**Kick-off: eight-rotor cinema drone with a top gimbal**

Rental houses that supply film crews want an aircraft that looks up as easily as ahead: under bridges, along façades, into trees. We will build an eight-rotor drone that carries a cinema camera on a three-axis gimbal above the airframe. Expect 50 a year. It is a premium product: picture and safety come before price, but 50 a year must carry every set-up and tool.

**Camera**
- Up to 6.5 kg, 170 mm wide and 140 mm high, with lens. Crews change cameras often and must rebalance on location.
- It mounts by 1/4-20 UNC sockets in its base.
- Pan without end, tilt 80° and roll 40° either way from level, and 150°/s within a second.
- Rotor vibration must not show in the picture.

**Flight**
- 14.8 kg ready to fly with the usual 3.2 kg camera.
- Customers' chargers suit 22.2 V nominal. Hover draws at most 2.6 kW.
- Eight minutes' hover with the usual camera.
- With the heaviest camera, hover takes no more than two-thirds of full thrust.
- If a battery fails, the aircraft must still hover long enough to land.

**Handling**
- Turning rotors sweep less than 2 m.
- For the van, the airframe must pass a 900 mm wide opening. Two people prepare it without tools, and nothing that they set up may look ready while it is not locked.
- Gimbal and batteries come off by hand.
- It stands on a 10° slope with the heaviest camera.
- It works outdoors in dust, and gets home through light rain.

Rental staff do the repairs, so motors, controllers and electronics must be replaceable without damage to the airframe.

Materials, processes and suppliers are open. Report any target that you miss, with the figure.

## Design

## What the heaviest camera asks

My mass estimate is 16.6 kg with the 3.2 kg camera, so 19.9 kg with 6.5 kg. That is 195 N, or 24.4 N a rotor. A 457 mm propeller gives 41 N at full thrust, so hover takes 60%.

Eight such discs cover 1.31 m². Ideal hover power is T^1.5/√(2ρA) = 1.5 kW; at an assumed overall efficiency of one half, that is 3.0 kW. With the usual camera it is 2.3 kW.

The structural case is full thrust: 41 N at each motor.

## Eight rotors on four folds

| Choice | Alternative | Why it loses |
|---|---|---|
| Four forks, two rotors each | Four arms with stacked rotors | Half the disc area: up to 41% more power, 4.3 kW |
| | Eight single arms | Eight folds to lock instead of four |
| Forks fold up | Forks swing sideways | A fork is about 570 mm wide over its motor plates, so it saves no room |
| Aluminium arms | Carbon arms | They save about 0.3 kg on eight branches, but corrode aluminium fittings where pins bridge the glue; the missed mass now calls for them, insulated |
| Direct gimbal drives | Geared drives | Torque suffices without gears, and gears add backlash |
| Battery cradle as landing gear | Separate legs | More mass, and the packs still need a carrier |

The motors stand on a 1,325 mm circle, 507 mm apart. That leaves 50 mm between blade tips and sweeps 1,782 mm.

## Carrying lift past the hub shell

Each stub arm is a milled channel with a bonded cover, so that the leads can be laid in first. Its root is bolted and bonded between a 1.9 mm deck plate and a 1.52 mm keel plate. These take the bending as a couple: 82 N × 517 mm / 43 mm ≈ 1 kN in each. The nylon shells carry no lift.

Where the stub reaches its 34 mm height it sees 82 N × 351 mm = 29 N m. Over 1.0 cm³ that is 29 MPa. A fork's branch, a 22 × 34 × 1 box, sees 41 N × 342 mm = 14 N m, or 16 MPa.

## A fold that cannot look locked when it is not

The hinge lies 313 mm from the axis, above the arm. The two fittings butt face to face and carry the fork's weight there. Lift opens the joint below the pin with 82 N × 299 mm = 24.5 N m. Two hooks, 29.5 mm below the pin, hold it with about 415 N each.

Each hook's slot draws in a stud and passes 8° over centre, so lift presses it shut. A spring plunger then drops into the moving fitting, which it can do only when the fork is right down. Disc springs on the hinge pin give friction, so that a raised fork stays up.

Folded 85° up, the airframe measures 2 × (313 + 24 + 49) ≈ 770 mm across.

## Keeping rotor vibration from the lens

The gimbal stands on a cross with four legs, each foot floating between two silicone rings. I estimate 105 N/mm in all. With 9.9 kg on top that gives √(105,000/9.9)/2π = 16 Hz, against about 80 turns a second in hover. Capped sleeves keep the legs captive if a ring tears.

## Gimbal torque and bearings

All three axes use the same drive: 0.6 N m continuous, 2 N m peak, 180°/s. Tubes slide in clamps to balance each axis.

- **Pan:** even with all 9.9 kg at 160 mm radius, reaching 150°/s in a second takes 0.253 kg m² × 2.62 rad/s² = 0.66 N m, within peak.
- **Roll:** 3 mm of imbalance under 8.5 kg is 0.25 N m.
- **Tilt:** 3 mm under 7.5 kg is 0.22 N m.

The roll bearings work hardest, because the camera hangs 245 mm ahead of the drive. The front 6803 carries (74 N × 280 mm + 10 N × 155 mm)/33 mm ≈ 670 N, against a static rating of about 930 N. Tilt has an idler bearing on the far side of the cage, so its drive carries no such overhang.

Padded pins stop roll and tilt 2° past the controller's limits.

The motors are held by pressure, so that they come out again. The cap presses the stator into its housing: at 25 mm radius and a friction of 0.15 on two faces, 2 N m asks 270 N of four M3 screws. The shaft nut clamps the rotor between its spacers: at 9.2 mm, 2 N m asks 725 N, and the nut, set to 5 N m with thread locker, gives about 1.5 kN. A dab of soft silicone steadies stator and rotor until they are pressed tight, and lets go when they are drawn out.

## One release above and below

The same socket holds gimbal and cradle. A 25 mm plug enters, a spring catch takes its groove, and a cam lever closes the collar. Two dowels key it: 2 N m of pan torque puts 108 N on each.

## Power and leads

Two 22.2 V, 10 Ah packs run in parallel, each through its own plug and 200 A fuse. Hover at 19.9 kg takes 137 A, which one pack can give. A 14 AWG pair and a signal lead run to each controller through a keyed plug at the fold, with slack in the branch.

The gimbal's drives can draw 10 A, and the slip ring's ways carry 2 A. So the gimbal has its own pack, which turns with it, and only commands cross the ring. That pack is 22.2 V too, because customers' chargers do not suit 14.8 V, and drives and controller are rated for it.

## Pieces for 50 aircraft a year

No piece repays a mould at this volume.

| Family | Material | Process and what it asks |
|---|---|---|
| Hub shells, upright sleeve, plug holder | PA12 | Sintered; ribs, screw posts and rain tray in one piece with the shells |
| Stub arms and covers, fork nodes, motor mounts, release sockets, gimbal blocks, camera base and plate | 6061-T6 | Milled; inner corners suit the cutter |
| Fork shells | 6063-T6 | Sawn from extruded box, then milled vents |
| Fold fittings, hooks, tube clamps, propeller hubs | 7075-T6 | Milled; the folds' hinge bores are reamed in line |
| Deck, keel, cradle top, mount cross | 7075-T6 | Laser-cut flat |
| Gimbal link plates, cradle floor, mount disc | Phenolic laminate | Routed flat |
| Gimbal tubes and rods | 6061-T6 | Sawn from drawn tube |
| Drive housings, caps, covers | 6061-T6 | Turned, with spigots that centre each other |
| Hinge pins | Stainless steel 420 | Turned |

Motors, controllers, blades, bearings, encoders, antennas, packs, connectors, levers and plungers are bought.

## Building and repairing it

Keel, stubs and deck go into the tub first, then the boards; the 130 mm power board passes the deck's 134 mm opening. Forks are built aside and pinned on, and the lid follows. Isolator, cradle and gimbal come next, propellers and camera last.

For repair, a motor comes off by four screws, once its leads are unplugged. Its controller slides out of the branch's end once its two screws, the motor plate, clamps and cap are off. The boards lift out under the lid, with the isolator removed. A fold's socket comes out once the screw beneath it is undone and its leads are freed at the boards; the soft silicone that seals its rim peels away. A gimbal motor comes out once its drive's cover, plate, encoder magnet, shaft nut and cap are off; soft silicone holds the magnet, so that it peels away.

## Check against the brief

The model that follows still lacks the changes that the missed targets, and the notes under the table, call for. All of them must be in it before release.

| Target | Verdict |
|---|---|
| 6.5 kg camera, 170 × 140 mm, 1/4-20 | Met: 198 mm free for a camera centred on its seat, and 164 mm high; two screws; balance slide 94 mm |
| Pan, tilt, roll | Met: endless, 90°, 45°; a lens may reach about 160 mm ahead of the tilt axis |
| 150°/s within a second | To be tested: the drives are rated at 180°/s |
| Vibration | To be tested |
| 14.8 kg with usual camera | **Missed:** 16.6 kg estimated; a mass budget must find the 1.8 kg, plus what the other changes add; carbon branches, insulated from fittings and pins, give 0.3 kg of it |
| 22.2 V | Met by the flight packs and by the gimbal's own pack |
| Hover at most 2.6 kW | To be tested with the usual camera: 2.3 kW estimated; **missed** with the heaviest, 3.0 kW; 1.8 kg less gives 3.04 × (18.1/19.9)^1.5 = 2.64 kW, and slightly larger propellers must save the rest, at the cost of tip clearance; as the efficiency is assumed, this hover must be measured too |
| Eight minutes | 80% of 444 Wh at 2.3 kW gives 9 min; to be tested |
| Two-thirds of thrust | Estimated met: 60% |
| Hover on one battery | **Missed in part:** if a pack shorts and its own protection does not open, the good one's fuse blows too, so each feed needs a switch against reverse current; the rest is to be tested: 137 A at 22.2 V, and more as the voltage falls; an empty pack's 18 V makes it 169 A, which would blow a 150 A fuse, so the fuses are 200 A; plugs, rated at 180 A, and leads must be proven at that current |
| Sweep under 2 m | Met: 1,782 mm |
| 900 mm opening | Met: about 770 mm, blades folded, gimbal and cradle off |
| No tools, no false lock | **Missed in part:** folds, releases and packs need no tools, nor do the camera's screws, which have folding rings; but the balancing clamps need a hexagon key, a slack thumb screw does not show, and a release's lever can shut on a plug that stands 3 mm high on its dowels, with the catch out of its groove; still to be worked out are cam levers for the clamps, which open and turn clear of camera, yoke and antennas, and, in place of the thumb screw, a spring catch that keeps the plate in and a lever that stands out until it clamps, and a stop that holds a release's lever open until its catch has dropped |
| Gimbal and batteries off by hand | Met: catches, levers, straps and plugs |
| 10° slope | Estimated met: feet 94 mm out, centre of mass 320 mm up, 16° |
| Dust and light rain | To be tested |
| Repair without damage | Met: rotor and gimbal motors, controllers, the hub's boards and the fold's sockets come out; what stays glued or soldered is changed with the piece that carries it: an encoder head with its cover, an antenna with its mast, an aerial with the lid, a light with its arm's cap, a power socket with its holder, the signal socket with the mount cross, the slip ring with the pan drive's shaft, and a rotor's blown fuse with the power board |
| Cost | Not costed: pieces, set-ups and tools, spread over 50 aircraft a year, must be priced before release |

The mass is the price of aluminium, nylon and phenolic sheet. With the heaviest camera each motor takes about 380 W against 350 W continuous, so that flight must be limited until motor temperatures are measured. At 2.64 kW it would be 330 W, still close enough to need that measurement. On one nearly empty pack, hover's 169 A is so near the plugs' 180 A that there is almost no current left to climb, and a fifth of its charge, 2 Ah, lasts 43 s. The charge at which the aircraft must turn back has to be worked out from the time that a landing takes.

Without a fuse for each rotor, a shorted controller could blow both packs' fuses. So each rotor has one of 60 A on the power board, which passes the motor's peak of 49 A; that it blows before a pack's must be tested. Unless its own protection opens first, a shorted pack draws on the good one through both fuses, and the good one's, which also carries the hover, blows first. The power board needs a switch against reverse current in each feed, which is not in the model yet. The front roll bearing reaches its static rating at 930/670 = 1.4 g, but full thrust gives 328/195 = 1.7 g, and a hard landing may give more: that drive needs larger bearings, or a wider space between them. The motors are open, and narrow gaps are the gimbal drives' only seals. A tray under most of the lid's vents leads rain past the boards, and the other two vents lie outside them. The branches' vents open beside the motor controllers, so these must be ordered with a waterproof coating.

design.py (build123d, millimetres) builds the pieces and their assembly, and ends with product, the parts list, where each made piece names the folder of its shop programs. Its other words: bodies: what moves as one, the first standing still; joins: how the copies of a body hold; joints: a tree, each at 0 in the pose drawn; stops: copies that meet at the end of a range; cables: drawn only; order: each copy with the way it comes from, and how far; show: about six seconds of the product at work; yearly: how many are made in a year; spec: the ratings, loads, sizes and flows of such a product; drives: what moves each axis; tools: tool points with their payload; balances: it walks, flies, swims or balances. Part 1 of 4:

FILE: design.py
"""Eight-rotor cinema drone with four folding forks, a top gimbal and a battery cradle."""

import math
from collections import defaultdict
from contextlib import contextmanager
from functools import cache

from build123d import *



# ---------------------------------------------------------------- sizes: airframe
MOTOR_CIRCLE = 1325
ARM_Z, ARM_W, ARM_H, ARM_R = 223, 22, 34, 6
STUB_WALL, STUB_PAD, PAD_END, LAP_X, LAP_L, LAP_T = 1.2, 6.5, 107, 120, 3.4, 1  # a stub's wall, its tapped pads, and its cover's lap
FORK_WALL, NODE_WALL, NODE_ROUND, SHOULDER = 1, 1.2, 5, 16
PIN_D, PEG_HOLE = 3, 3.2  # spring pins back every bonded spigot, and pegs every motor clamp
NODE = MOTOR_CIRCLE / 2 * (math.cos(math.pi / 8) - math.sin(math.pi / 8))  # where a fork's branches meet
MOTOR_S = MOTOR_CIRCLE / 2 * math.sin(math.pi / 8) * math.sqrt(2)  # along a branch, from the node
BRANCH = 332
VENT_S, VENT_PITCH, VENTS, VENT_W, VENT_H = 171, 12, 10, 4, 20
BOND, LEAD_IN, PRESS = 0.1, 0.5, 0.01  # glue line, chamfer of a seat, and interference of a bearing

FOLD_R, FITTING_L, FITTING_W, FITTING_H, FITTING_R = 313, 35, 28, 38, 1.5
SOCKET_DEPTH, WAY_W, WAY_H, WAY_R, LINER_T = 25, 15, 25, 5, 1.2
FITTING_PIN, BRANCH_PIN = FITTING_L - SOCKET_DEPTH / 2, (SHOULDER + SOCKET_DEPTH / 2, -8)
FOLD_PLUG_Y, FOLD_PLUG_W, FOLD_PLUG_H, FOLD_PLUG_L, FOLD_NOSE = 3.1, 6, 17, 9, 7
FOLD_SCREW_X, FOLD_SCREW_L = 5, 8  # the screw under a root fitting that holds its socket
HINGE_Z, HINGE_D, LUG_R, LUG_FOOT, HEEL_Z = 25.5, 6, 6, 9, 7
LUG_W, LUG_OUT, BUSH_D, BUSH_FLANGE, LUG_GAP = 10, 11, 8, 1, 0.5
SPRINGS, SPRING_T, SPRING_CONE = 4, 0.6, 0.1  # nested disc springs under the hinge pin's nut, as they sit
LATCH_X, LATCH_Z, STUD_D, STUD_L, STUD_THREAD, HOOK_T = 6, -4, 6, 4, 5, 3.2
STUD_PLAY, CAM_RISE, CAM_PAST = 0.03, 1.5, 8  # the hook's ramp: its eccentricity, and the degrees that it goes over centre
LOCK_UP, LOCK_THREAD, LOCK_PIN, LOCK_DEPTH, LOCK_LIFT = 13.5, 6, 3, 3, 3.3  # the plunger that locks a hook, above its stud
LOCK_HOLE, LOCK_HOLE_DEPTH = LOCK_PIN + 0.3, LOCK_DEPTH + 0.5
FOLD_RANGE, HOOK_RANGE = 85, 90  # with all four forks up, neighbouring propeller hubs stay 20 apart

CLAMP_S, CLAMP_T, CLAMP_W, CLAMP_BOLT, CLAMP_GAP = (298.5, 322.5), 7, 38, 15.5, 0.5
SADDLE_TOP, STRAP_LOW, EAR_H, SEAT_PLAY = 20, 22, 9, 0.2
NIP = 0.1  # saddle and strap each squeeze the arm this much, and then meet
PLATE_T, PLATE_D, PLATE_LIP = 4, 62, 5
PLATE_SLOT_R, PLATE_SLOT_W, PLATE_SLOT_ARC, PLATE_SLOTS = 22.5, 7, 48, (-75, 0, 75)
MOTOR_D, MOTOR_H, MOTOR_PCD, LEAD_X = 58, 38, 30, -15
GROMMET_L, GROMMET_W = 11.5, 5.5
CAP_T, CAP_SPIGOT, WINDOW, LIGHT_Z, LEAD_Z, LENS_T = 3, 5, 12, -6, 7.5, 3
LIGHT_BOARD, LIGHT_CORNER, LIGHT_T = 15, 4, 1
ESC_S, ESC_L, ESC_W, ESC_H = 185, 72, 10, 24
ESC_BOLTS, ESC_BOSS = [VENT_S + k * VENT_PITCH - ESC_S for k in (2, 6)], ARM_W / 2 - FORK_WALL - 0.05

PROP_D, PROP_PITCH = 457, 152
PIVOT_X, POST_D, ROOT_W, ROOT_T, ROOT_L, SHIM_T = 18, 6, 15, 4.5, 10, 0.5
HUB_BASE, HUB_BLOCK, HUB_BOLT, PILOT_D, PROP_CAP_T, HUB_FILLET = 4.5, 19, 6, 4, 1.21, 0.76
WAVE_T = STUD_L - HOOK_T  # a wave washer as it sits, on a hook or a blade
HUB_H = HUB_BASE + SHIM_T + ROOT_T + WAVE_T
BLADE_RANGE = 97
PROP_TURNS = {5: -7}
# Along a blade: radius, leading edge, trailing edge, thickness, edge land, share of the full pitch angle
BLADE = [(27, 7, -7, 3.9, 3.4, 0), (40, 9, -10, 3.7, 2, 0.25), (55, 12, -17, 3.6, 1, 0.55), (72, 15, -25, 3.8, 0.8, 0.85),
         (90, 17, -29, 3.6, 0.8, 1.05), (115, 17, -27, 3.2, 0.8, 1.1), (145, 15, -22, 2.8, 0.8, 1.05), (175, 12, -17, 2.3, 0.8, 1),
         (200, 8, -11, 1.9, 0.8, 1), (218, 4.5, -8.5, 1.5, 0.8, 1), (PROP_D / 2, -1, -6, 1.1, 0.8, 1)]
FOIL_U, FOIL_T = (0, 0.08, 0.32, 0.65, 1), (0, 1.1, 1.5, 0.7, 0)  # the foil's control points: along the chord, and of the thickness
FOIL_C, CAMBER = (0, 0.6, 1.6, 1.5, 0), 0.025

# ---------------------------------------------------------------- sizes: hub
HUB_HALF, HUB_FLAT, TUB_Z, SEAM_Z, LID_Z = 175, 50, 130, 168, 190
TUB_ROUND, LID_ROUND = 58, 36
SHELL, FLOOR_T, DECK_T, KEEL_T = 1.5, 1.8, 1.9, 1.52
DECK_R, DECK_W, KEEL_HUB = 111, 32, 124
FLOOR_Z, DECK_Z, ROOT_R, ROOT_BOLT, RING_R = TUB_Z + FLOOR_T, 175, 80, 86, 102
KEEL_TOP, DECK_TOP = FLOOR_Z + KEEL_T, DECK_Z + DECK_T
STUB_TOP, STUB_LOW, STUB_BENDS = (121, 238), (127, 261), (20, 45)  # where a stub's top and underside start and cease to climb, and their bends
STUB_TIP, STUB_SEAM = FOLD_R - FITTING_L + SOCKET_DEPTH, ARM_W / 2 - ARM_R
CUFF = [(140, 10, 2), (156, 7, 2.4), (172, 4.2, 2), (182, 1.8, 1.8)]  # the hub's blend into a stub: radius, and growth in width and in height
NOSE = 225  # the way it flies, in plan
LID_SCREWS = [(a * 124, b * 55) for a in (1, -1) for b in (1, -1)] + [(b * 55, a * 124) for a in (1, -1) for b in (1, -1)]
LID_VENTS = [(80, y, 70) for y in range(-45, 46, 15)] + [(46, -86, 50), (43, -100, 50)]  # middle and length, nose to +x
TRAY_X, TRAY_DROP, TRAY_W, TRAY_T, DRAIN_R, LID_HOLE = (39, 120), (8, 11), 99, 1, 135, 12  # a tray under the vents leads rain past the boards, to the drains
AERIALS = [(90, -116), (116, -90)]
MAST_R, MAST_ANGLES, MAST_D, MAST_L, OUTRIGGER_Z = 220, (45, 135, 315), 5, 100, 167
MAST_FOOT_D, MAST_FOOT_H, MAST_SEAT, PUCK_D, FERRULE_D, FERRULE_L = 12, 20, 8, 62, 8, 14
BOARD_Z, BOARD_HOLE, POWER_D, POWER_T, FLIGHT_W, FLIGHT_CORNER, FLIGHT_T, PILLAR = 139, 30, 130, 2.6, 72, 5, 1.6, 18
FLIGHT_Z = BOARD_Z + POWER_T + PILLAR
DRIVE_SOCKET, SOCKET_H, SERVICE_PAD = (32.5, 10), 4.3, (52, 0)
SOCKETS = {"power": (30, 0), "gimbal": (17, 0), "receiver": (0, 17), 45: (-30, 0), 135: (0, -30), 315: (0, 30)}
LIGHT_PADS = ((-2, -3.6), (2, -3.6))
FEED_X, FEED_TURNS, FEED_WAY, FEED_HOLE = 34, (0, 180), (20, 34), 8.2  # the two sockets under the power board
POLE, CONTACT_D, HEAVY_D = 7.5, 8, 8.5  # in every battery plug and socket, plus is at +y, by the key's square end; 6 AWG leads
FEED_PINS = [(way * FEED_X, way * pole) for way in (1, -1) for pole in (POLE, -POLE)]  # plus and minus at the nose, then at the tail
TERMINAL_R, TERMINAL_Y, TERMINAL_H = 52, (5.3, 15.9), 3  # each rotor's plus and minus
ROTOR_FUSE, ROTOR_FUSE_AT = (12, 6, 4), (40.5, 8.5)  # each rotor's fuse, beside its plus terminal
DISC_D, DISC_T, DISC_Z = 110, 3, 122.5

LEG_R, LEG_W, LEG_T, LEG_ARM, LEG_SCREWS = 82, 8, 10, 5, (66, 75)
CROSS_TOP, CROSS_T, CROSS_W, CROSS_HUB = 226, 4.76, 20, 56
# Each leg floats between two squeezed rings: with the cross, 105 N/mm in all, and 540 N m/rad against the 29 N m/rad of a top-heavy 9.9 kg
RING_D, RING_BORE, RING_NECK, RING_H, RING_SQUEEZE, RING_CAP, EYE_T, SWAY = 16, 7, 10, 7.5, 1.2, 1.5, 4, 2.5
RING_FITTED = RING_H - RING_SQUEEZE
EYE_Z, SLEEVE_L, SLEEVE_CAP_D = DECK_TOP + RING_FITTED, EYE_T + 2 * RING_FITTED, RING_D + 1
SHEET_T = 3
RED_D, RED_L = 7, 26

QR_D, QR_L, QR_BODY, QR_SLIT, QR_COLLAR, QR_PCD, QR_THREAD = 46, 24, 13.5, 1.5, 33, 36, 10
PLUG_D, PLUG_L, PLUG_FLANGE, QR_GAP, QR_WAY, PLUG_NOSE = 25, 21, 6, 0.5, 12, (1.8, 3)
CATCH_Z, GROOVE_W, GROOVE_D, QR_EAR_X, QR_EAR_W, QR_SPLIT = 9.5, 4, 22, 22, 14, 2.4
KEY_R, KEY_D, KEY_L = 9.25, 3, 6  # two dowels in the socket's floor key the plug
LEVER_L, LEVER_W, LEVER_CAM, LEVER_SEAT, LEVER_THROW, LEVER_PAST, LEVER_RANGE = 50, 8, 12, 2, 0.8, 10, 90
QR_SCREW_Z = (QR_L + QR_BODY + QR_SLIT) / 2

# ---------------------------------------------------------------- sizes: cradle
HEADING = 218  # of cradle and gimbal, in plan
FOOT_H, FOOT_D, CRADLE_X, CRADLE_Y = 12, 11, 105, 153
END_X, END_Y, END_W, END_T, END_BOLT = 94, 96, 92, 5, 40
CRADLE_T = 2.66
CRADLE_TOP = DISC_Z - QR_L - QR_GAP - PLUG_FLANGE
END_Z = FOOT_H + SHEET_T
END_H = CRADLE_TOP - CRADLE_T - END_Z
PACK_L, PACK_W, PACK_H, PACK_Y, PAD_T, BELT_W, BELT_T = 165, 72, 60, 109, 4, 20, 1.2
PACK_CELLS, PAD_W, KEEPER_X, KEEPER_D, KEEPER_H = 6, 56, 77, 6, 12  # a pack is lifted over the posts that keep it in
HOLDER_X, HOLDER_Y, OUTLETS, OUTLET_W, OUTLET_H = 88, 24, ((-8, 39), (7, 17)), 30, 14
FUSE_Y, FUSE_L, FUSE_W, FUSE_H = (15, 38.5), 50, 20, 18

# ---------------------------------------------------------------- sizes: gimbal
TUBE_D, TUBE_WALL, ROD_D, ROD_WALL = 25.4, 1, 15.875, 1
HALF_W, HALF_BOLT = 39, 16  # tube clamp
STRAP_R, STRAP_EAR = 15, 8.5  # the low straps under the upright pass 13 over the antennas
DRIVE_D, HOUSING_L, DRIVE_L, DRIVE_PCD = 64, 32, 38, 58
STATOR_D, STATOR_Z, STATOR_L, END_TURN, ROTOR_D, ROTOR_Z, ROTOR_L, PEEL_T = 52, 11.5, 14, 3.5, 34, 10.5, 16, 1
SHAFT_D, SHAFT_BORE, SHAFT_END, RACE_D, RACE_W, RACE_STOP = 17, 12.5, 45, 26, 5, 23.5
MAGNET_BORE, MAGNET_T, HEAD_D, HEAD_T, HEAD_SEAT, CAP_PILOT = 14.5, 2, 44, 2, 1.3, 1  # the encoder and what centres it
ROLL_RANGE, TILT_RANGE, OVERRUN, STOP_D, STOP_H, STOP_PLAY = 45, 90, 2, 6, 3.5, 0.2  # the controller's limits each way; a padded pin stops each just past them
FLANGE_T, FLANGE_GAP, SPIGOT_D, SPIGOT_L, END_WALL, CAP_LIFT = 7, 1, 16, 1.5, 6.5, 0.2  # the cap stands this clear of the housing, and so bears on the stator
FINS, FIN_W, FIN_ROOT = (11.5, 15, 18.5), 2, 57
LEAD_HOLE, LEAD_HOLE_Z, SIDE_HOLE, SIDE_HOLE_Z = 5.5, 28, 4.2, 5.5
COVER_D, COVER_H, COVER_T, COVER_WALL, COVER_HOLE, PLATE_HOLE = 50, 11, 2, 1, 10, 48.2
OUTPUT = FLANGE_T + FLANGE_GAP
QR_TOP_Z = CROSS_TOP + RED_L
PAN_Z = QR_TOP_Z + QR_L + QR_GAP + PLUG_FLANGE + OUTPUT
PAN_TUBE_Z = PAN_Z + DRIVE_L / 2
PAN_CLAMPS, TILT_CLAMPS, PAN_TUBE, PAN_NOSE = (47, 85, 125), (44, 76), (37, 270), 45
ROLL_X, ROLL_Z, TILT_X, TILT_UP = -158, 517, 87, 22
YOKE_Y = 5  # the cross tube is slid this far in its clamps to balance the tilt drive
FOOT_W, FOOT_TOP, FOOT_BOLT_Y, FOOT_BOLT_Z, FOOT_CLAMP = 44, 36, 9, (19, 30), 14
UPRIGHT_W, UPRIGHT_LOW = 54, 14
SLEEVE_H, SLEEVE_BOLT_Y, SLEEVE_BOLT_Z = 136, 21, (10, 126)
SLEEVE_SLOT, HATCH_W, HATCH_H, HATCH_T, HATCH_BOLT, CONTROLLER = 22, 36, 80, 0.91, (14, 36), (28, 12, 58)
BRACKET_T, BRACKET_CLAMPS = 7, (-36, -25, 25, 36)
YOKE_X = ROLL_X + OUTPUT + BRACKET_T + DRIVE_L / 2
ELBOW_W, ELBOW_NOSE, ELBOW_CLAMP, STUB_END, IDLER_R, IDLER_NECK, TUBE_PAST = 28, 20, 10, 20, 15, 20, 16
CAGE_Y, ROD_X, CAGE_TOP, CAGE_LOW, ROD_PAST = 125, 14, 125, -92, 16  # the rods are slid in their clamps until the camera balances about the tilt axis
BLOCK_W, BLOCK_T, ROD_BOLT, ROD_CAP_H, CORNER_H, CORNER_L, CORNER_SEAT, PIVOT_H, CAP_SINK = 48, 11, 10.5, 28, 31, 25, 14, 46, 2
FAR_Y, NEAR_Y = -(CAGE_Y + BLOCK_T + OUTPUT + DRIVE_L / 2), 155
IDLER_D, IDLER_RACE, IDLER_SEAT = 10, 19, 14
CAGE_BUSH = 4.8  # passes the core of the pivot block's M6
BASE_W, BASE_H, BASE_CLAMP, TAIL_Z, TAIL_W, TAIL_ANGLE, SLIDE_T = 60, 24, 26, 16, 44, 60, 11
LOCK_X, LOCK_Z, KNOB_D, SLIDE_PLAY, CAMERA_SCREWS = 11, 20, 13, 0.2, (0, 18)  # the knob clears tube and camera
SLIDE_X, CAMERA_X, CAMERA_Y, LENS_Z, SHOE_Y, SHOE_T = (-90, 40), -60, 14, 12, -66, 7
KEEP_X, KEEP_Y, KEEP_W = (-61, 37), 16.5, 5  # the closed groove in which the lock screw keeps the camera plate
CAMERA_Z = CAGE_LOW + TAIL_Z + SLIDE_T

PITCH = {3: 0.5, 4: 0.7, 5: 0.8, 6: 1}
CLEAR = {3: 3.4, 4: 4.5, 5: 5.5, 6: 6.6}
WASHER_T = {3: 0.5, 4: 0.8, 6: 1.6}
UP = (Align.CENTER, Align.CENTER, Align.MIN)
SUB = Mode.SUBTRACT


# ---------------------------------------------------------------- features
def square(pcd):
    """Four places on a circle, at 45 degrees to the axes."""
    a = pcd / 2 / math.sqrt(2)
    return [(a, a), (-a, a), (-a, -a), (a, -a)]


def fourfold(points):
    """The places, and their copies at each quarter turn."""
    return [p for x, y in points for p in ((x, y), (-y, x), (-x, -y), (y, -x))]


def pins(points, d, length, way=(0, 0, 1), mode=Mode.ADD):
    """Cylinders that start at the points and run along way."""
    with Locations(*[Plane(p, z_dir=way).location for p in points]):
        Cylinder(d / 2, length, align=UP, mode=mode)


def holes(points, d, depth, way=(0, 0, -1)):
    pins(points, d, depth, way, SUB)


def tapped(points, d, depth, way=(0, 0, -1)):
    """Blind threads, with the core hole three pitches deeper."""
    holes(points, d, depth, way)
    holes(points, d - PITCH[d], depth + 3 * PITCH[d], way)


def mouth(point, d, way):
    """The lead-in of a bore."""
    with Locations(Plane(point, z_dir=way).location):
        Cone(d / 2 + LEAD_IN, d / 2, LEAD_IN, align=UP, mode=SUB)


def level(points, z):
    return [(x, y, z) for x, y in points]


def turned(profile, mode=Mode.ADD):
    """A body of revolution about z, from (radius, z) corners."""
    with BuildSketch(Plane.XZ) as section:
        Polygon(*profile, align=None)
    revolve(section.sketch, Axis.Z, mode=mode)


def rounded(plane, w, h, r, at=(0, 0)):
    with BuildSketch(plane) as outline:
        with Locations(at):
            RectangleRounded(w, h, r)
    return outline.sketch


def block(plane, w, h, r, length, at=(0, 0), mode=Mode.ADD):
    extrude(rounded(plane, w, h, r, at), length, dir=plane.z_dir, mode=mode)


def contour(corners):
    """A polygon in the open sketch; a third number rounds that corner."""
    with BuildSketch() as shape:
        points = [c[:2] for c in corners]
        area = sum(a[0] * b[1] - a[1] * b[0] for a, b in zip(points, points[1:] + points[:1]))
        Polygon(*(points if area > 0 else points[::-1]), align=None)
        for c in corners:
            if len(c) > 2:
                fillet(shape.vertices().sort_by_distance((*c[:2], 0))[0], c[2])
    return shape.sketch


def mirrored(half):
    """Corners of the side x > 0, and of its mirror image."""
    return half + [(-c[0], *c[1:]) for c in half[::-1]]


def arc(radius, middle, degrees):
    """An arc about the origin, for a curved slot."""
    with BuildLine(mode=Mode.PRIVATE) as path:
        CenterArc((0, 0), radius, middle - degrees / 2, degrees)
    return path.line.edge()


def across(y):
    """The plane of x and z at y; it faces -y."""
    return Plane.XZ.offset(-y)


# ---------------------------------------------------------------- hub
def pillow(z_top, reach, wall=0.0):
    """Sections of a hub shell: a rounded square that closes along a quarter ellipse from the seam to z_top."""
    rise, last, sections = z_top - SEAM_Z, math.radians(80), []
    rise -= math.copysign(FLOOR_T if rise < 0 else wall, rise) * bool(wall)
    for k in range(7):
        half = HUB_HALF - wall - (reach - wall) * (1 - math.cos(last * k / 6))
        sections.append(rounded(Plane.XY.offset(SEAM_Z + rise * math.sin(last * k / 6) / math.sin(last)), 2 * half, 2 * half, half - HUB_FLAT))
    return sections


def stub_outline(inset, past=0, pad=0, above=0, below=0):
    """A stub arm from the side, drawn in by inset, run on past its ends, and stretched up or down; pad narrows its root."""
    sides = []
    for way, (x0, x1), z0, stretch in ((1, STUB_TOP, DECK_Z, above), (-1, STUB_LOW, KEEL_TOP, below)):
        z1 = ARM_Z + way * ARM_H / 2
        shift = way * inset * math.tan(math.atan2(z1 - z0, x1 - x0) / 2)
        z0, z1 = z0 + way * (stretch - inset), z1 + way * (stretch - inset)
        root = [(ROOT_R - past, z0 - way * pad)] + [(PAD_END, z0 - way * pad, ARM_R), (PAD_END + pad, z0, ARM_R)] * bool(pad)
        sides.append(root + [(x0 + shift, z0, STUB_BENDS[0] + way * inset), (x1 + shift, z1, STUB_BENDS[1] - way * inset), (STUB_TIP + past, z1)])
    return contour(sides[0] + sides[1][::-1])


def stub_solid(skin, inset=None, **outline):
    """A stub arm as a solid, less skin all round, or less inset at top and bottom."""
    with BuildPart() as solid:
        with BuildSketch(Plane.XZ):
            add(stub_outline(inset or skin, **outline))
        extrude(amount=ARM_W / 2 - skin, both=True)
        ends = solid.faces().filter_by(Axis.X).edges()
        fillet([e for e in solid.faces().filter_by(Axis.Y).edges() if e not in ends], ARM_R - skin)
    return solid.part


def stub_span(x):
    """The heights of a stub's underside and top at the radius x."""
    return [z + (ARM_Z + way * ARM_H / 2 - z) * min(max((x - x0) / (x1 - x0), 0), 1) for way, (x0, x1), z in ((-1, STUB_LOW, KEEL_TOP), (1, STUB_TOP, DECK_Z))]


def cuff(keep):
    """The lid's or the tub's share of the blend round a stub."""
    with BuildPart() as blend:
        for x, wide, high in CUFF:
            low, top = stub_span(x)
            with BuildSketch(Plane.YZ.offset(x)):
                with Locations((0, (low + top) / 2)):
                    RectangleRounded(ARM_W + 2 * wide, top - low + 2 * high, ARM_R + wide)
        loft()
        split(bisect_by=Plane.XY.offset(SEAM_Z), keep=keep)
    return blend.part


def feed_ways():
    """Openings for the two battery sockets, in the open sketch."""
    with BuildSketch() as ways:
        with PolarLocations(FEED_X, len(FEED_TURNS), NOSE):
            RectangleRounded(*FEED_WAY, 3)
    return ways.sketch


QR_BOLTS = fourfold([tuple(Vector(QR_PCD / 2, 0).rotate(Axis.Z, HEADING + 45))[:2]])
STUB_BOLTS = [(ROOT_BOLT, 0), (RING_R, 0)]
BOARD_BOSSES, BOSS_D = fourfold([(BOARD_HOLE * math.sqrt(2), 0)]), 10


@cache
def make_hub_tub():
    seat, blend = stub_solid(-BOND, above=40), cuff(Keep.BOTTOM)
    with BuildPart() as tub:
        loft(pillow(TUB_Z, TUB_ROUND))
        with PolarLocations(0, 4):
            add(blend)
        for angle in MAST_ANGLES:
            with BuildSketch(Plane.XY.offset(OUTRIGGER_Z)):
                with PolarLocations(MAST_R - 17, 1, angle):
                    SlotOverall(52, 18)
            extrude(amount=-8)
        loft(pillow(TUB_Z, TUB_ROUND, SHELL), mode=SUB)
        # lip that locates the lid
        for z, out, height in ((SEAM_Z - 4, 1, 4), (SEAM_Z, SHELL + 0.8, 3)):
            with BuildSketch(Plane.XY.offset(z)):
                for inset, mode in ((out, Mode.ADD), (2 * SHELL + 0.8, SUB)):
                    RectangleRounded(2 * (HUB_HALF - inset), 2 * (HUB_HALF - inset), HUB_HALF - HUB_FLAT - inset, mode=mode)
            extrude(amount=height)
        # bulkheads that cradle the stubs, floor ribs and posts
        with Locations((0, 0, FLOOR_Z - 0.5)):
            with PolarLocations(132, 4):
                Box(3, 40, 30, align=UP)
            with PolarLocations(KEEL_HUB / 2 + 30, 4, 45):
                Box(56, 2.4, 3, align=UP)
        with PolarLocations(0, 4):
            add(seat, mode=SUB)
        pins(level(LID_SCREWS, FLOOR_Z - 1), 7, LID_Z - SHELL - FLOOR_Z + 1)
        holes(level(LID_SCREWS, LID_Z - SHELL), 2.3, 10)
        pins(level(BOARD_BOSSES, FLOOR_Z), BOSS_D, BOARD_Z - FLOOR_Z)
        holes(level(BOARD_BOSSES, BOARD_Z), 4, 7)
        pins([(0, 0, TUB_Z)], DISC_D - 6, TUB_Z - DISC_Z - DISC_T, (0, 0, -1))
        with BuildSketch(Plane.XY.offset(TUB_Z)):
            Circle(DISC_D / 2 - 5)
            Circle(QR_D / 2 + 4, mode=SUB)
        extrude(amount=DISC_Z + DISC_T - TUB_Z, mode=SUB)
        holes(level(QR_BOLTS, FLOOR_Z), CLEAR[3], 10)
        holes(level(fourfold(STUB_BOLTS), FLOOR_Z), 8.5, 5)  # the heads of the keel's screws
        holes(level(square(2 * DRAIN_R), FLOOR_Z + 1), 5, 5)
        with BuildSketch(Plane.XY.offset(BOARD_Z)):
            add(feed_ways())
        extrude(amount=-15, mode=SUB)
        # air outlets under the tail
        with BuildSketch(Plane.XY.offset(FLOOR_Z + 1)):
            with PolarLocations(90, 1, NOSE - 180):
                with Locations(*[(0, y) for y in (-30, -20, -10, 10, 20, 30)]):
                    SlotOverall(50, 4)
        extrude(amount=-6, mode=SUB)
        for angle in MAST_ANGLES:
            way = Vector(1, 0, 0).rotate(Axis.Z, angle)
            holes([way * MAST_R + Vector(0, 0, OUTRIGGER_Z)], CLEAR[3], 8)
            holes([way * MAST_R + Vector(0, 0, OUTRIGGER_Z - 6)], 6.5, 3)
            holes([way * 180 + Vector(0, 0, SEAM_Z - 13) + way.rotate(Axis.Z, 90) * 14], 8.5, 40, way)  # passes the antenna's plug
    return tub.part


def well(wall):
    """The opening in which a leg's foot sways."""
    near, far, leg, eye = LEG_R - SWAY - wall, RING_R + RING_D / 2 + SWAY + wall, LEG_T / 2 + SWAY + wall, RING_D / 2 + SWAY + wall
    half = [(near, leg, 3 + wall), (LEG_R + LEG_W, eye, 6 + wall), (far, eye, 3 + wall)]
    return contour(half + [(x, -y, r) for x, y, r in half[::-1]])


@cache
def make_hub_lid():
    notch, blend, nose = stub_solid(-0.4, below=40), cuff(Keep.TOP), Rot(0, 0, NOSE)
    with BuildPart() as lid:
        loft(pillow(LID_Z, LID_ROUND))
        with PolarLocations(0, 4):
            add(blend)
        loft(pillow(LID_Z, LID_ROUND, SHELL), mode=SUB)
        for wall, top, mode in ((0, LID_Z - SHELL / 2, Mode.ADD), (TRAY_T, LID_Z - SHELL, SUB)):  # the rain tray, open at its outer end
            (x0, x1), (z0, z1) = [x + wall for x in TRAY_X], [LID_Z - drop + wall for drop in TRAY_DROP]
            with BuildSketch(Plane(nose * Plane.XZ.location)):
                add(contour([(x0, top), (x0, z0), (x1, z1), (x1, top)]))
            extrude(amount=TRAY_W / 2 - wall, both=True, mode=mode)
        for wall, mode in ((1.2, Mode.ADD), (0, SUB)):
            with BuildSketch(Plane.XY.offset(LID_Z)):
                with PolarLocations(0, 4):
                    add(well(wall))
            extrude(amount=DECK_TOP + 0.5 - LID_Z, mode=mode)
        with PolarLocations(0, 4):
            add(notch, mode=SUB)
        holes(level(LID_SCREWS, LID_Z), 3.2, 4)
        holes(level(AERIALS, LID_Z), 6.5, 4)
        holes([(0, 0, LID_Z)], LID_HOLE, 4)
        with BuildSketch(Plane(nose * Pos(0, 0, LID_Z))):
            for x, y, length in LID_VENTS:
                with Locations((x, y)):
                    SlotOverall(length, 5)
        extrude(amount=-4, mode=SUB)
    return lid.part


@cache
def make_stub_arm():
    """A channel, open toward +y. With its cover, two rotors' full thrust gives 27 MPa in it, and lifts the motors 1.3 mm."""
    with BuildPart() as arm:
        add(stub_solid(0))
        add(stub_solid(STUB_WALL, past=5, pad=STUB_PAD - STUB_WALL), mode=SUB)
        split(bisect_by=across(STUB_SEAM))
        holes(level(STUB_BOLTS, DECK_Z), 4, DECK_Z - KEEL_TOP)
        holes([(FOLD_R - FITTING_PIN, 0, ARM_Z + ARM_H / 2)], PIN_D, ARM_H)
    return arm.part


@cache
def make_stub_cover():
    """Bonded into the channel on its laps, once the leads lie there; twisting by one rotor's thrust shears the joint with 2 MPa."""
    with BuildPart() as cover:
        add(stub_solid(0))
        split(bisect_by=across(STUB_SEAM), keep=Keep.BOTTOM)
        with BuildSketch(across(STUB_SEAM)):
            add(stub_outline(STUB_WALL + BOND))
            with Locations((LAP_X, DECK_Z)):
                Rectangle(LAP_X, DECK_Z, align=(Align.MAX, Align.CENTER), mode=SUB)
        extrude(amount=LAP_L)
        add(stub_solid(STUB_WALL, STUB_WALL + BOND + LAP_T, past=5), mode=SUB)
    return cover.part


@cache
def make_deck_plate():
    """Ties the tops of the four stubs together."""
    with BuildPart() as plate:
        with BuildSketch():
            add(contour([(*p, 8) for p in sorted(fourfold([(DECK_R, DECK_W / 2), (DECK_R, -DECK_W / 2)]), key=lambda p: math.atan2(p[1], p[0]))]))
            Circle(POWER_D / 2 + 2, mode=SUB)  # both boards lift out through it
        extrude(amount=DECK_T)
        holes(level(fourfold(STUB_BOLTS), DECK_T), CLEAR[4], DECK_T)
    return plate.part


@cache
def make_keel_plate():
    """Ties the undersides of the stubs together, and carries the cradle."""
    with BuildPart() as plate:
        with BuildSketch() as outline:
            Circle(KEEL_HUB / 2)
            with PolarLocations(0, 2, angular_range=180):
                RectangleRounded(2 * DECK_R, ARM_W + 2, 5)
            fillet([v for v in outline.vertices() if math.hypot(v.X, v.Y) < KEEL_HUB / 2 + 1], 12)
            add(feed_ways(), mode=SUB)
            with PolarLocations(42, 2, NOSE + 90):
                Circle(13, mode=SUB)
        extrude(amount=KEEL_T)
        holes(level(fourfold(STUB_BOLTS), KEEL_T), CLEAR[4], KEEL_T)
        holes(level(QR_BOLTS, KEEL_T), CLEAR[3], KEEL_T)
        holes(level(BOARD_BOSSES, KEEL_T), BOSS_D + 0.5, KEEL_T)
    return plate.part


@cache
def make_mount_disc():
    with BuildPart() as disc:
        with BuildSketch():
            Circle(DISC_D / 2)
            add(feed_ways(), mode=SUB)
        extrude(amount=DISC_T)
        holes(level(QR_BOLTS, DISC_T), CLEAR[3], DISC_T)
    return disc.part


@cache
def make_power_board():
    with BuildPart() as board:
        Cylinder(POWER_D / 2, POWER_T, align=UP)
        holes(level(fourfold([(BOARD_HOLE, BOARD_HOLE)]), POWER_T), 3.2, POWER_T)
        holes(level(FEED_PINS, POWER_T), FEED_HOLE, POWER_T)
        holes([Vector(TERMINAL_R, side * y, POWER_T).rotate(Axis.Z, angle) for angle in range(45, 360, 90) for side in (1, -1) for y in TERMINAL_Y], 3.2, POWER_T)
    return board.part


@cache
def make_flight_board():
    with BuildPart() as board:
        block(Plane.XY, FLIGHT_W, FLIGHT_W, FLIGHT_CORNER, FLIGHT_T)
        holes(level(fourfold([(BOARD_HOLE, BOARD_HOLE)]), FLIGHT_T), 3.2, FLIGHT_T)
    return board.part


@cache
def make_mast_foot():
    r = MAST_FOOT_D / 2
    with BuildPart() as foot:
        turned([(0, 0), (r, 0), (r, 12), (r - 2, 15), (r - 2, MAST_FOOT_H), (0, MAST_FOOT_H)])
        holes([(0, 0, MAST_FOOT_H)], MAST_D + BOND, MAST_SEAT)
        tapped([(0, 0, 0)], 3, 7, (0, 0, 1))
    return foot.part


def tube(d, wall, length, pinned=(), dowelled=()):
    """pinned: the heights of cross holes along y; dowelled: of holes in the wall toward +x."""
    with BuildPart() as piece:
        with BuildSketch():
            Circle(d / 2)
            Circle(d / 2 - wall, mode=SUB)
        extrude(amount=length)
        for z in pinned:
            holes([(0, d / 2, z)], PIN_D, d, (0, -1, 0))
        for z in dowelled:
            holes([(d / 2, 0, z)], PIN_D, d / 2, (-1, 0, 0))
    return piece.part


@cache
def make_mast():
    with BuildPart() as mast:
        Cylinder(MAST_D / 2, MAST_L, align=UP)
    return mast.part


# ---------------------------------------------------------------- isolator and quick release
LEG_H, LEG_BOLTS = CROSS_TOP - EYE_Z, fourfold([(r, 0) for r in LEG_SCREWS])


@cache
def make_mount_leg():
    """Lies flat: x outward from the hub's axis, y up from the foot. Its heel stands 2.3 over the head of a deck screw, which is its stop."""
    out, top, tip, toe = LEG_R + LEG_W, LEG_H + LEG_ARM, LEG_SCREWS[0] - 5, RING_R + RING_D / 2
    with BuildPart() as leg:
        with BuildSketch():
            add(contour([(LEG_R, 0), (toe, 0), (toe, EYE_T), (out, EYE_T, 3), (out, top, 9), (tip, top, 1.5), (tip, LEG_H), (LEG_R, LEG_H, 2.5)]))
        extrude(amount=LEG_T / 2, both=True)
        with Locations((RING_R, EYE_T / 2, 0)):
            Box(RING_D, EYE_T, RING_D)
        holes([(RING_R, EYE_T, 0)], RING_NECK, EYE_T, (0, -1, 0))
        holes([(r, top, 0) for r in LEG_SCREWS], CLEAR[3], LEG_ARM, (0, -1, 0))
    return leg.part


@cache
def make_mount_cross():
    with BuildPart() as cross:
        with BuildSketch() as outline:
            Circle(CROSS_HUB / 2)
            with PolarLocations(0, 2, angular_range=180):
                RectangleRounded(2 * (LEG_R - 2.5), CROSS_W, 3)
            fillet([v for v in outline.vertices() if math.hypot(v.X, v.Y) < CROSS_HUB / 2 + 1], 10)
            Circle(QR_WAY / 2, mode=SUB)
        extrude(amount=CROSS_T)
        holes(level(square(QR_PCD), CROSS_T), CLEAR[3], CROSS_T)
        holes(level(LEG_BOLTS, CROSS_T), 3, CROSS_T)
    return cross.part


@cache
def make_isolator_sleeve():
    """Sets the squeeze of a leg's two rings; its cap keeps the leg captive."""
    r, cap, bore = RING_BORE / 2, SLEEVE_CAP_D / 2, CLEAR[4] / 2
    with BuildPart() as sleeve:
        turned([(bore, 0), (r - 0.3, 0), (r, 0.3), (r, SLEEVE_L), (cap, SLEEVE_L), (cap, SLEEVE_L + RING_CAP), (bore, SLEEVE_L + RING_CAP)])
    return sleeve.part


@cache
def make_red_post():
    return tube(RED_D, (RED_D - CLEAR[3]) / 2, RED_L)


KEYS = [(0, y, QR_L - PLUG_L) for y in (KEY_R, -KEY_R)]


@cache
def make_release_socket():
    """Its base is at z = 0; a slit frees half of the collar, which the lever draws shut."""
    with BuildPart() as socket:
        Cylinder(QR_D / 2, QR_BODY, align=UP)
        with BuildSketch(Plane.XY.offset(QR_BODY)) as collar:
            Circle(QR_COLLAR / 2)
            with Locations((QR_EAR_X - 5.5, 0)):
                RectangleRounded(20, QR_EAR_W, 1.5)
            fillet([v for v in collar.vertices() if abs(math.hypot(v.X, v.Y) - QR_COLLAR / 2) < 0.01 and abs(v.Y) > 1], 2.5)
        extrude(amount=QR_L - QR_BODY)
        holes([(0, 0, QR_L)], PLUG_D, PLUG_L)
        mouth((0, 0, QR_L), PLUG_D, (0, 0, -1))
        holes([(0, 0, QR_L)], QR_WAY, QR_L)
        with Locations((QR_D / 2, 0, QR_BODY)):
            Box(QR_D, QR_D, QR_SLIT, align=UP, mode=SUB)
            Box(QR_D, QR_SPLIT, QR_L, align=UP, mode=SUB)
        holes([(QR_EAR_X, QR_EAR_W / 2, QR_SCREW_Z)], CLEAR[4], QR_EAR_W, (0, -1, 0))
        holes(KEYS, KEY_D, QR_L - PLUG_L)
        holes([(-QR_D / 2, 0, CATCH_Z)], 5, QR_D / 2, (1, 0, 0))
        tapped(level(square(QR_PCD), 0), 3, QR_THREAD, (0, 0, 1))
    return socket.part


PLUG_PLAY = 0.03
GROOVE_Z, KEY_WAY, KEY_SLOT = PLUG_FLANGE + QR_GAP + QR_L - CATCH_Z, KEY_D + 0.1, KEY_L / 2 + 0.5


@cache
def make_release_plug():
    """It seats on the socket's floor, with its slot over the dowels; its nose cams the catch back on the way in."""
    r, top, lo, hi = (PLUG_D - PLUG_PLAY) / 2, PLUG_FLANGE + QR_GAP + PLUG_L, GROOVE_Z - GROOVE_W / 2, GROOVE_Z + GROOVE_W / 2
    with BuildPart() as plug:
        turned([(SPIGOT_D / 2, 0), (QR_D / 2, 0), (QR_D / 2, PLUG_FLANGE - 0.5), (QR_D / 2 - 0.5, PLUG_FLANGE), (r, PLUG_FLANGE), (r, lo),
                (GROOVE_D / 2, lo), (GROOVE_D / 2, hi), (r, hi), (r, top - PLUG_NOSE[1]), (r - PLUG_NOSE[0], top), (SPIGOT_D / 2, top)])
        holes(level(square(QR_PCD), PLUG_FLANGE), CLEAR[3], PLUG_FLANGE)
        holes(level(square(QR_PCD), PLUG_FLANGE), 6, 3.2)
        with Locations((0, 0, top - KEY_SLOT)):
            Box(PLUG_D, KEY_WAY, KEY_SLOT, align=UP, mode=SUB)
    return plug.part


# ---------------------------------------------------------------- forks
STEM, NODE_TIP = NODE - FOLD_R - FITTING_L + SOCKET_DEPTH, SHOULDER + SOCKET_DEPTH
STEM_PIN = (FOLD_R + FITTING_PIN - NODE) / math.sqrt(2)
SPIGOT_W, SPIGOT_H = ARM_W - 2 * (FORK_WALL + BOND), ARM_H - 2 * (FORK_WALL + BOND)
VENTS_AT = [VENT_S + k * VENT_PITCH for k in range(VENTS)]


@cache
def make_fork_node():
    """The branches lie along x and y. Its stem is bonded and pinned in the fork fitting, and a shell on each of its spigots."""
    h = ARM_W / 2
    side, end = h * math.sqrt(2), -STEM / math.sqrt(2)
    branches = [Plane((0, 0, 0), x_dir=(-y, x, 0), z_dir=(x, y, 0)) for x, y in ((1, 0), (0, 1))]
    stem = Plane((0, 0, 0), x_dir=(1, -1, 0), z_dir=(-1, -1, 0))
    with BuildPart() as node:
        with BuildSketch():
            add(contour([(SHOULDER, -h), (SHOULDER, h), (h, h, 4), (h, SHOULDER), (-h, SHOULDER), (-h, side - h, 10),
                         (end - side / 2, end + side / 2), (end + side / 2, end - side / 2), (side - h, -h, 10)]))
        extrude(amount=ARM_H / 2, both=True)
        fillet([e for e in node.faces().filter_by(Axis.Z).edges() if abs(e.length - ARM_W) > 0.1], ARM_R)
        for plane in branches:
            block(plane.offset(SHOULDER), SPIGOT_W, SPIGOT_H, ARM_R - FORK_WALL - BOND, SOCKET_DEPTH)
            chamfer(node.faces().sort_by(Axis((0, 0, 0), plane.z_dir))[-1].edges(), LEAD_IN)
        for plane, length in [(p, NODE_TIP) for p in branches] + [(stem, STEM)]:
            block(plane, SPIGOT_W - 2 * NODE_WALL, SPIGOT_H - 2 * NODE_WALL, NODE_ROUND, length, mode=SUB)
        s, z = BRANCH_PIN
        holes([(s, -h, z)], PIN_D, ARM_W, (0, 1, 0))
        holes([(-h, s, z)], PIN_D, ARM_W, (1, 0, 0))
        holes([(STEM_PIN, STEM_PIN, ARM_H / 2)], PIN_D, ARM_H)
    return node.part


@cache
def make_fork_shell():
    """A branch of a fork, measured along x from the node. A rotor's full thrust gives 16 MPa in it, and lifts its motor 0.6 mm."""
    with BuildPart() as shell:
        for wall, mode in ((0, Mode.ADD), (FORK_WALL, SUB)):
            block(Plane.YZ.offset(SHOULDER), ARM_W - 2 * wall, ARM_H - 2 * wall, ARM_R - wall, BRANCH - SHOULDER, mode=mode)
        with BuildSketch(Plane.XZ):
            with Locations(*[(s, 0) for s in VENTS_AT]):
                SlotOverall(VENT_H, VENT_W, rotation=90)
        extrude(amount=ARM_W, both=True, mode=SUB)
        holes([(BRANCH_PIN[0], -ARM_W / 2, BRANCH_PIN[1])], PIN_D, ARM_W, (0, 1, 0))
        holes([(s, 0, -ARM_H / 2) for s in CLAMP_S], PEG_HOLE, FORK_WALL, (0, 0, 1))
    return shell.part


def fitting(body, way):
    """The sleeve that both halves of the fold share: it butts at x = 0 and runs toward way."""
    plane = Plane((0, 0, 0), x_dir=(0, 1, 0), z_dir=(way, 0, 0))
    block(plane, FITTING_W, FITTING_H, FITTING_R, FITTING_L)
    block(plane.offset(FITTING_L - SOCKET_DEPTH), ARM_W + 2 * BOND, ARM_H + 2 * BOND, ARM_R + BOND, SOCKET_DEPTH, mode=SUB)
    chamfer(body.faces().sort_by(Axis.X, reverse=way > 0)[0].inner_wires()[0].edges(), LEAD_IN)
    block(plane, WAY_W, WAY_H, WAY_R, FITTING_L, mode=SUB)
    holes([(way * LATCH_X, FITTING_W / 2, LATCH_Z)], STUD_THREAD, FITTING_W, (0, -1, 0))
    holes([(way * FITTING_PIN, 0, FITTING_H / 2)], PIN_D, FITTING_H)


LUG_IN = LUG_W / 2 + BUSH_FLANGE


@cache
def make_root_fitting():
    top, crown = FITTING_H / 2, HINGE_Z + LUG_R
    with BuildPart() as body:
        fitting(body, -1)
        for y, thick in ((LUG_OUT, LUG_OUT - LUG_IN - LUG_GAP), (-LUG_IN, LUG_OUT - LUG_IN)):
            with BuildSketch(across(y)):
                add(contour([(0, top), (0, HINGE_Z - LUG_R), (LUG_R, HINGE_Z - LUG_R, LUG_R - 0.1), (LUG_R, crown, LUG_R - 0.1), (-LUG_FOOT, crown, LUG_R), (-LUG_FOOT, top)]))
            extrude(amount=thick)
        holes([(0, LUG_OUT, HINGE_Z)], HINGE_D, 2 * LUG_OUT, (0, -1, 0))
        holes([(0, LUG_OUT, HINGE_Z)], BUSH_D, LUG_OUT, (0, -1, 0))
        holes([(-FOLD_SCREW_X, 0, -top)], 3, top - WAY_H / 2, (0, 0, 1))
    return body.part


@cache
def make_fork_fitting():
    """The lug's heel lands flat on the root fitting when the fork is folded."""
    top, crown, lean = FITTING_H / 2, HINGE_Z + HEEL_Z, math.radians(90 - FOLD_RANGE)
    heel, ankle = [(top - HINGE_Z) / math.cos(lean) - z * math.tan(lean) for z in (HEEL_Z, -LUG_R)]
    with BuildPart() as body:
        fitting(body, 1)
        with BuildSketch(across(LUG_W / 2)):
            add(contour([(0, top), (LUG_FOOT, top), (LUG_FOOT, crown, LUG_R), (heel, crown, 1), (ankle, HINGE_Z - LUG_R, LUG_R + 0.2), (0, HINGE_Z - LUG_R)]))
        extrude(amount=LUG_W)
        holes([(0, LUG_W / 2, HINGE_Z)], BUSH_D, LUG_W, (0, -1, 0))
        for side in (1, -1):  # the hooks' plungers drop in here, and only when the fork is right down
            holes([(LATCH_X, side * FITTING_W / 2, LATCH_Z + LOCK_UP)], LOCK_HOLE, LOCK_HOLE_DEPTH, (0, -side, 0))
    return body.part


@cache
def make_fold_bush():
    """Lines the fork fitting's cable way, from the floor of its socket to just short of the butt face."""
    with BuildPart() as bush:
        for inset, mode in ((BOND, Mode.ADD), (BOND + LINER_T, SUB)):
            block(Plane.XY, WAY_W - 2 * inset, WAY_H - 2 * inset, WAY_R - inset, FITTING_L - SOCKET_DEPTH - 0.2, mode=mode)
        fillet([e for f in bush.faces().filter_by(Axis.Z) for e in f.inner_wires()[0].edges()], 0.8)
    return bush.part


PIN_HEAD_Y, PIN_L, PIN_THREAD, PIN_RELIEF, PIN_HEAD_D, PIN_HEAD_H, PIN_PLAY = LUG_OUT + LUG_GAP, 2 * LUG_OUT, 10.5, 1.3, 10, 5, 0.03
PIN_STEP = PIN_HEAD_Y - LUG_IN


@cache
def make_hinge_pin():
    """Its step slides through one root lug, and presses the fork's bushes against the other: 2200 N give 3.1 N m of friction, against the 2.4 of the fork's weight."""
    r, step, head, tip = (HINGE_D - PIN_PLAY) / 2, (BUSH_D - PIN_PLAY) / 2, PIN_HEAD_D / 2, -PIN_L - PIN_THREAD
    with BuildPart() as pin:
        turned([(0, PIN_HEAD_H), (head, PIN_HEAD_H), (head, 0), (step, 0), (step, -PIN_STEP), (r, -PIN_STEP), (r, 0.3 - PIN_L), (r - 0.3, -PIN_L),
                (1.9, -PIN_L), (1.9, -PIN_L - PIN_RELIEF), (2.5, -PIN_L - PIN_RELIEF), (2.5, tip + 0.6), (1.9, tip), (0, tip)])
        with Locations((0, 5, 1.5), (0, -5, 1.5)):
            Box(PIN_HEAD_D, 2, PIN_HEAD_H, align=UP, mode=SUB)  # flats for an 8 mm spanner
    return pin.part


@cache
def make_arm_hook():
    """Turns about the origin. The slot's outer flank draws the stud in and then goes over centre, so that lift presses the hook shut; the tail is the stop when open."""
    reach, r, width = 2 * LATCH_X, STUD_D / 2, STUD_D + 0.5
    centre = Vector(-CAM_RISE, 0).rotate(Axis.Z, -CAM_PAST)
    stud = Vector(reach, 0) - centre
    with BuildPart() as hook:
        with BuildSketch():
            add(contour([(-8, 12, 5), (5, LOCK_UP + 5.5, 5), (reach + 5.5, LOCK_UP + 5.5, 5.5), (reach + 9, 4, 7), (reach + 9, -7, 2), (-r, -7, 2), (-r, -14.5, 2), (-8, -14.5, 2)]))
            with BuildLine(mode=Mode.PRIVATE) as path:
                CenterArc(centre, stud.length + (STUD_D - STUD_PLAY - width) / 2, math.degrees(math.atan2(stud.Y, stud.X)), -75)
            SlotArc(path.line.edge(), width, mode=SUB)
            with Locations((reach - 0.5, -8)):
                Circle(3.5, mode=SUB)  # lead-in
        extrude(amount=HOOK_T)
        holes([(0, 0, HOOK_T)], STUD_D, HOOK_T)
        holes([(reach, LOCK_UP, HOOK_T)], LOCK_THREAD, HOOK_T)
    return hook.part


@cache
def make_clamp_saddle():
    """Lies flat: x across the arm, y up from the arm's middle."""
    with BuildPart() as saddle:
        with BuildSketch():
            add(contour(mirrored([(CLAMP_W / 2, NIP), (CLAMP_W / 2, SADDLE_TOP, 1)])))
            RectangleRounded(ARM_W + SEAT_PLAY, ARM_H, ARM_R, mode=SUB)
        extrude(amount=CLAMP_T / 2, both=True)
        holes([(x, SADDLE_TOP, 0) for x in (CLAMP_BOLT, -CLAMP_BOLT)], CLEAR[3], SADDLE_TOP, (0, -1, 0))
    return saddle.part


@cache
def make_clamp_strap():
    with BuildPart() as strap:
        with BuildSketch():
            add(contour(mirrored([(CLAMP_W / 2, -NIP), (CLAMP_W / 2, -NIP - EAR_H, 3), (ARM_W / 2 + 0.5, -STRAP_LOW, 5)])))
            RectangleRounded(ARM_W + SEAT_PLAY, ARM_H, ARM_R, mode=SUB)
        extrude(amount=CLAMP_T / 2, both=True)
        tapped([(x, -NIP, 0) for x in (CLAMP_BOLT, -CLAMP_BOLT)], 3, 7, (0, -1, 0))
        holes([(0, -STRAP_LOW, 0)], 3, STRAP_LOW - ARM_H / 2, (0, 1, 0))  # the screw whose end pegs the arm
    return strap.part


PLATE_BOLTS = [(s - MOTOR_S, y) for s in CLAMP_S for y in (CLAMP_BOLT, -CLAMP_BOLT)]


@cache
def make_motor_plate():
    tail = CLAMP_S[0] - MOTOR_S - 5
    with BuildPart() as plate:
        with BuildSketch() as outline:
            Circle(PLATE_D / 2)
            with Locations((tail / 2, 0)):
                RectangleRounded(-tail, CLAMP_W + 1, 4)
            fillet([v for v in outline.vertices() if abs(math.hypot(v.X, v.Y) - PLATE_D / 2) < 0.01 and v.X < 0], 10)
            Circle(7, mode=SUB)
            for middle in PLATE_SLOTS:
                SlotArc(arc(PLATE_SLOT_R, middle, PLATE_SLOT_ARC), PLATE_SLOT_W, mode=SUB)
            with Locations((LEAD_X, 0)):
                SlotOverall(GROMMET_L, GROMMET_W, rotation=90, mode=SUB)
            with Locations((sum(CLAMP_S) / 2 - MOTOR_S, 0)):
                RectangleRounded(22, 20, 5, mode=SUB)
        extrude(amount=PLATE_T)
        with BuildSketch():  # a lip stiffens and guards the outer rim
            SlotArc(arc(PLATE_D / 2 - 2, 0, 160), 3)
            with Locations((BRANCH + CAP_T + SEAT_PLAY - MOTOR_S, 0)):  # a lug keeps the arm's cap in
                RectangleRounded(3, 10, 1, align=(Align.MIN, Align.CENTER))
        extrude(amount=-PLATE_LIP)
        holes(level(PLATE_BOLTS, PLATE_T), CLEAR[3], PLATE_T)
        holes(level(square(MOTOR_PCD), PLATE_T), CLEAR[4], PLATE_T)  # the motor's four M4 on a 30 circle
    return plate.part


@cache
def make_arm_cap():
    """Faces +z; y is up. The phase leads leave by the upper window, the light by the lower."""
    inset = 2 * (FORK_WALL + 1.5 * BOND)
    with BuildPart() as cap:
        block(Plane.XY, ARM_W, ARM_H, ARM_R, CAP_T)
        block(Plane.XY.offset(-CAP_SPIGOT), ARM_W - inset, ARM_H - inset, ARM_R - inset / 2, CAP_SPIGOT)
        block(Plane.XY.offset(-CAP_SPIGOT), WINDOW, WINDOW, 3, CAP_SPIGOT + CAP_T, (0, LIGHT_Z), SUB)
        with BuildSketch(Plane.XY.offset(-CAP_SPIGOT)):
            with Locations((0, LEAD_Z)):
                SlotOverall(GROMMET_L, GROMMET_W)
        extrude(amount=CAP_SPIGOT + CAP_T, mode=SUB)
    return cap.part


@cache
def make_light_lens():
    with BuildPart() as lens:
        block(Plane.XY, WINDOW - BOND, WINDOW - BOND, 3, LENS_T)
    return lens.part

@cache
def make_light_board():
    with BuildPart() as board:
        block(Plane.XY, LIGHT_BOARD, LIGHT_BOARD, LIGHT_CORNER, LIGHT_T)
    return board.part


# ---------------------------------------------------------------- propellers
PIVOTS, HUB_BOLTS = [(PIVOT_X, 0), (-PIVOT_X, 0)], [(HUB_BOLT, 0), (-HUB_BOLT, 0)]


@cache
def make_prop_hub():
    """The cap is screwed tight on posts and block, and so ties them; a blade's pull of 700 N gives 80 MPa at the block's foot without its help."""
    with BuildPart() as hub:
        with BuildSketch():
            SlotCenterToCenter(2 * PIVOT_X, ROOT_W)
        extrude(amount=HUB_BASE)
        Box(HUB_BLOCK, ROOT_W, HUB_H, align=UP)
        fillet([e for e in hub.edges().filter_by(Axis.Y) if abs(e.center().Z - HUB_BASE) < 0.01], HUB_FILLET)
        pins(level(PIVOTS, 0), POST_D, HUB_H)
        holes(level(PIVOTS, HUB_H), 3, HUB_H)
        holes(level(HUB_BOLTS, HUB_H), CLEAR[3], HUB_H)  # the bell's two M3, 12 apart, round a 4 mm pilot
        holes([(0, 0, HUB_H)], PILOT_D, HUB_H)
    return hub.part


@cache
def make_prop_cap():
    with BuildPart() as cap:
        with BuildSketch():
            SlotCenterToCenter(2 * PIVOT_X, ROOT_W - 1)
        extrude(amount=PROP_CAP_T)
        holes(level(PIVOTS + HUB_BOLTS, PROP_CAP_T), CLEAR[3], PROP_CAP_T)
    return cap.part


def chord_line(row, y):
    """The height of a blade's chord at y: it follows the propeller's pitch and rises a little to the tip."""
    radius, share = row[0], row[5]
    return y * share * PROP_PITCH / (2 * math.pi * radius) + 2 * ((radius - BLADE[0][0]) / (PROP_D / 2)) ** 2


def blade(hand):
    """Bought, with a steel bush in its eye. The pivot is the origin; hand 1 leads toward +y."""
    with BuildPart() as piece:
        for row in BLADE:
            radius, lead, trail, thick, land, share = row
            crown = [(lead + (trail - lead) * u, (thick - land) * f, CAMBER * min(share, 1) * (lead - trail) * c) for u, f, c in zip(FOIL_U, FOIL_T, FOIL_C)]
            upper = [(hand * y, chord_line(row, y) + bow + land / 2 + 0.85 * t) for y, t, bow in crown]
            lower = [(hand * y, chord_line(row, y) + bow - land / 2 - 0.15 * t) for y, t, bow in crown]
            with BuildSketch(Plane.YZ.offset(radius - PIVOT_X)):
                with BuildLine():
                    Bezier(*upper)
                    Line(upper[-1], lower[-1])
                    Bezier(*lower[::-1])
                    Line(lower[0], upper[0])
                make_face()
        loft()
        with BuildSketch():
            Circle(ROOT_W / 2)
            Rectangle(ROOT_L, ROOT_W, align=(Align.MIN, Align.CENTER))
            Circle(POST_D / 2 + 0.1, mode=SUB)
        extrude(amount=ROOT_T / 2, both=True)
    return piece.part


@cache
def make_left_blade():
    return blade(1)


@cache
def make_right_blade():
    return blade(-1)


# ---------------------------------------------------------------- cradle
CRADLE_BOLTS = [(a * END_X, b * END_Y + c * END_BOLT) for a in (1, -1) for b in (1, -1) for c in (1, -1)]
HOLDER_BOLTS = [(HOLDER_X, HOLDER_Y + y) for y in (16, -16)]
KEEPERS = [(a * KEEPER_X, b * PACK_Y + c * (PACK_W + KEEPER_D + 0.4) / 2) for a in (1, -1) for b in (1, -1) for c in (1, -1)]


@cache
def make_cradle_top():
    x, y = END_X + 6, END_Y + END_W / 2 + 1
    with BuildPart() as plate:
        with BuildSketch():
            corner = [(x - 26, 24, 10), (x, 46, 5), (x, y, 5), (x - 22, y, 5), (40, y - 30, 20)]
            add(contour(mirrored([(u, -v, r) for u, v, r in corner[::-1]] + corner)))
            for b in (1, -1):
                add(contour([(0, b * 34, 6), (42, b * 100, 6), (-42, b * 100, 6)]), mode=SUB)
                for a in (1, -1):
                    add(contour([(a * 32, b * 52, 5), (a * 86, b * 66, 5), (a * 86, b * 132, 5)]), mode=SUB)
            with PolarLocations(FEED_X + 3, len(FEED_TURNS), NOSE - HEADING):
                RectangleRounded(24, 44, 6, mode=SUB)  # the feed plugs pass
        extrude(amount=CRADLE_T)
        holes(level(CRADLE_BOLTS + square(QR_PCD), CRADLE_T), CLEAR[3], CRADLE_T)
    return plate.part


@cache
def make_cradle_floor():
    with BuildPart() as plate:
        with BuildSketch():
            RectangleRounded(2 * CRADLE_X, 2 * CRADLE_Y, 10)
            with GridLocations(102, 0, 2, 1):
                RectangleRounded(48, 130, 12, mode=SUB)
            with GridLocations(76, 2 * PACK_Y, 2, 2):
                RectangleRounded(58, 28, 10, mode=SUB)
            with GridLocations(0, 2 * CRADLE_Y + 10, 1, 2):
                RectangleRounded(140, 40, 16, mode=SUB)
            with GridLocations(PACK_L + 4, 2 * PACK_Y, 2, 2):
                SlotOverall(BELT_W + 6, 4, rotation=90, mode=SUB)
        extrude(amount=SHEET_T)
        holes(level(CRADLE_BOLTS + HOLDER_BOLTS + KEEPERS, SHEET_T), CLEAR[3], SHEET_T)
    return plate.part


@cache
def make_end_frame():
    """Lies flat: x along the cradle, y up."""
    w = END_W / 2
    with BuildPart() as frame:
        with BuildSketch():
            add(contour(mirrored([(w, 0), (w, 12, 4), (w - 12, END_H / 2, 25), (w, END_H - 12, 4), (w, END_H)])))
            with Locations((0, END_H * 0.28), (0, END_H * 0.72)):
                SlotOverall(58, 24, mode=SUB)
        extrude(amount=END_T / 2, both=True)
        for y, way in ((0, 1), (END_H, -1)):
            tapped([(x, y, 0) for x in (END_BOLT, -END_BOLT)], 3, 8, (0, way, 0))
    return frame.part


@cache
def make_plug_holder():
    with BuildPart() as holder:
        with BuildSketch(Plane.YZ):
            add(contour([(-26, 0), (25, 0), (25, 30, 4), (10, 49, 4), (-26, 49, 4)]))
            with Locations(*OUTLETS):
                RectangleRounded(OUTLET_W + 2 * BOND, OUTLET_H + 2 * BOND, 3, mode=SUB)
        extrude(amount=5, both=True)
        holes([(0, y - HOLDER_Y, 0) for _, y in HOLDER_BOLTS], 2.3, 9, (0, 0, 1))
    return holder.part
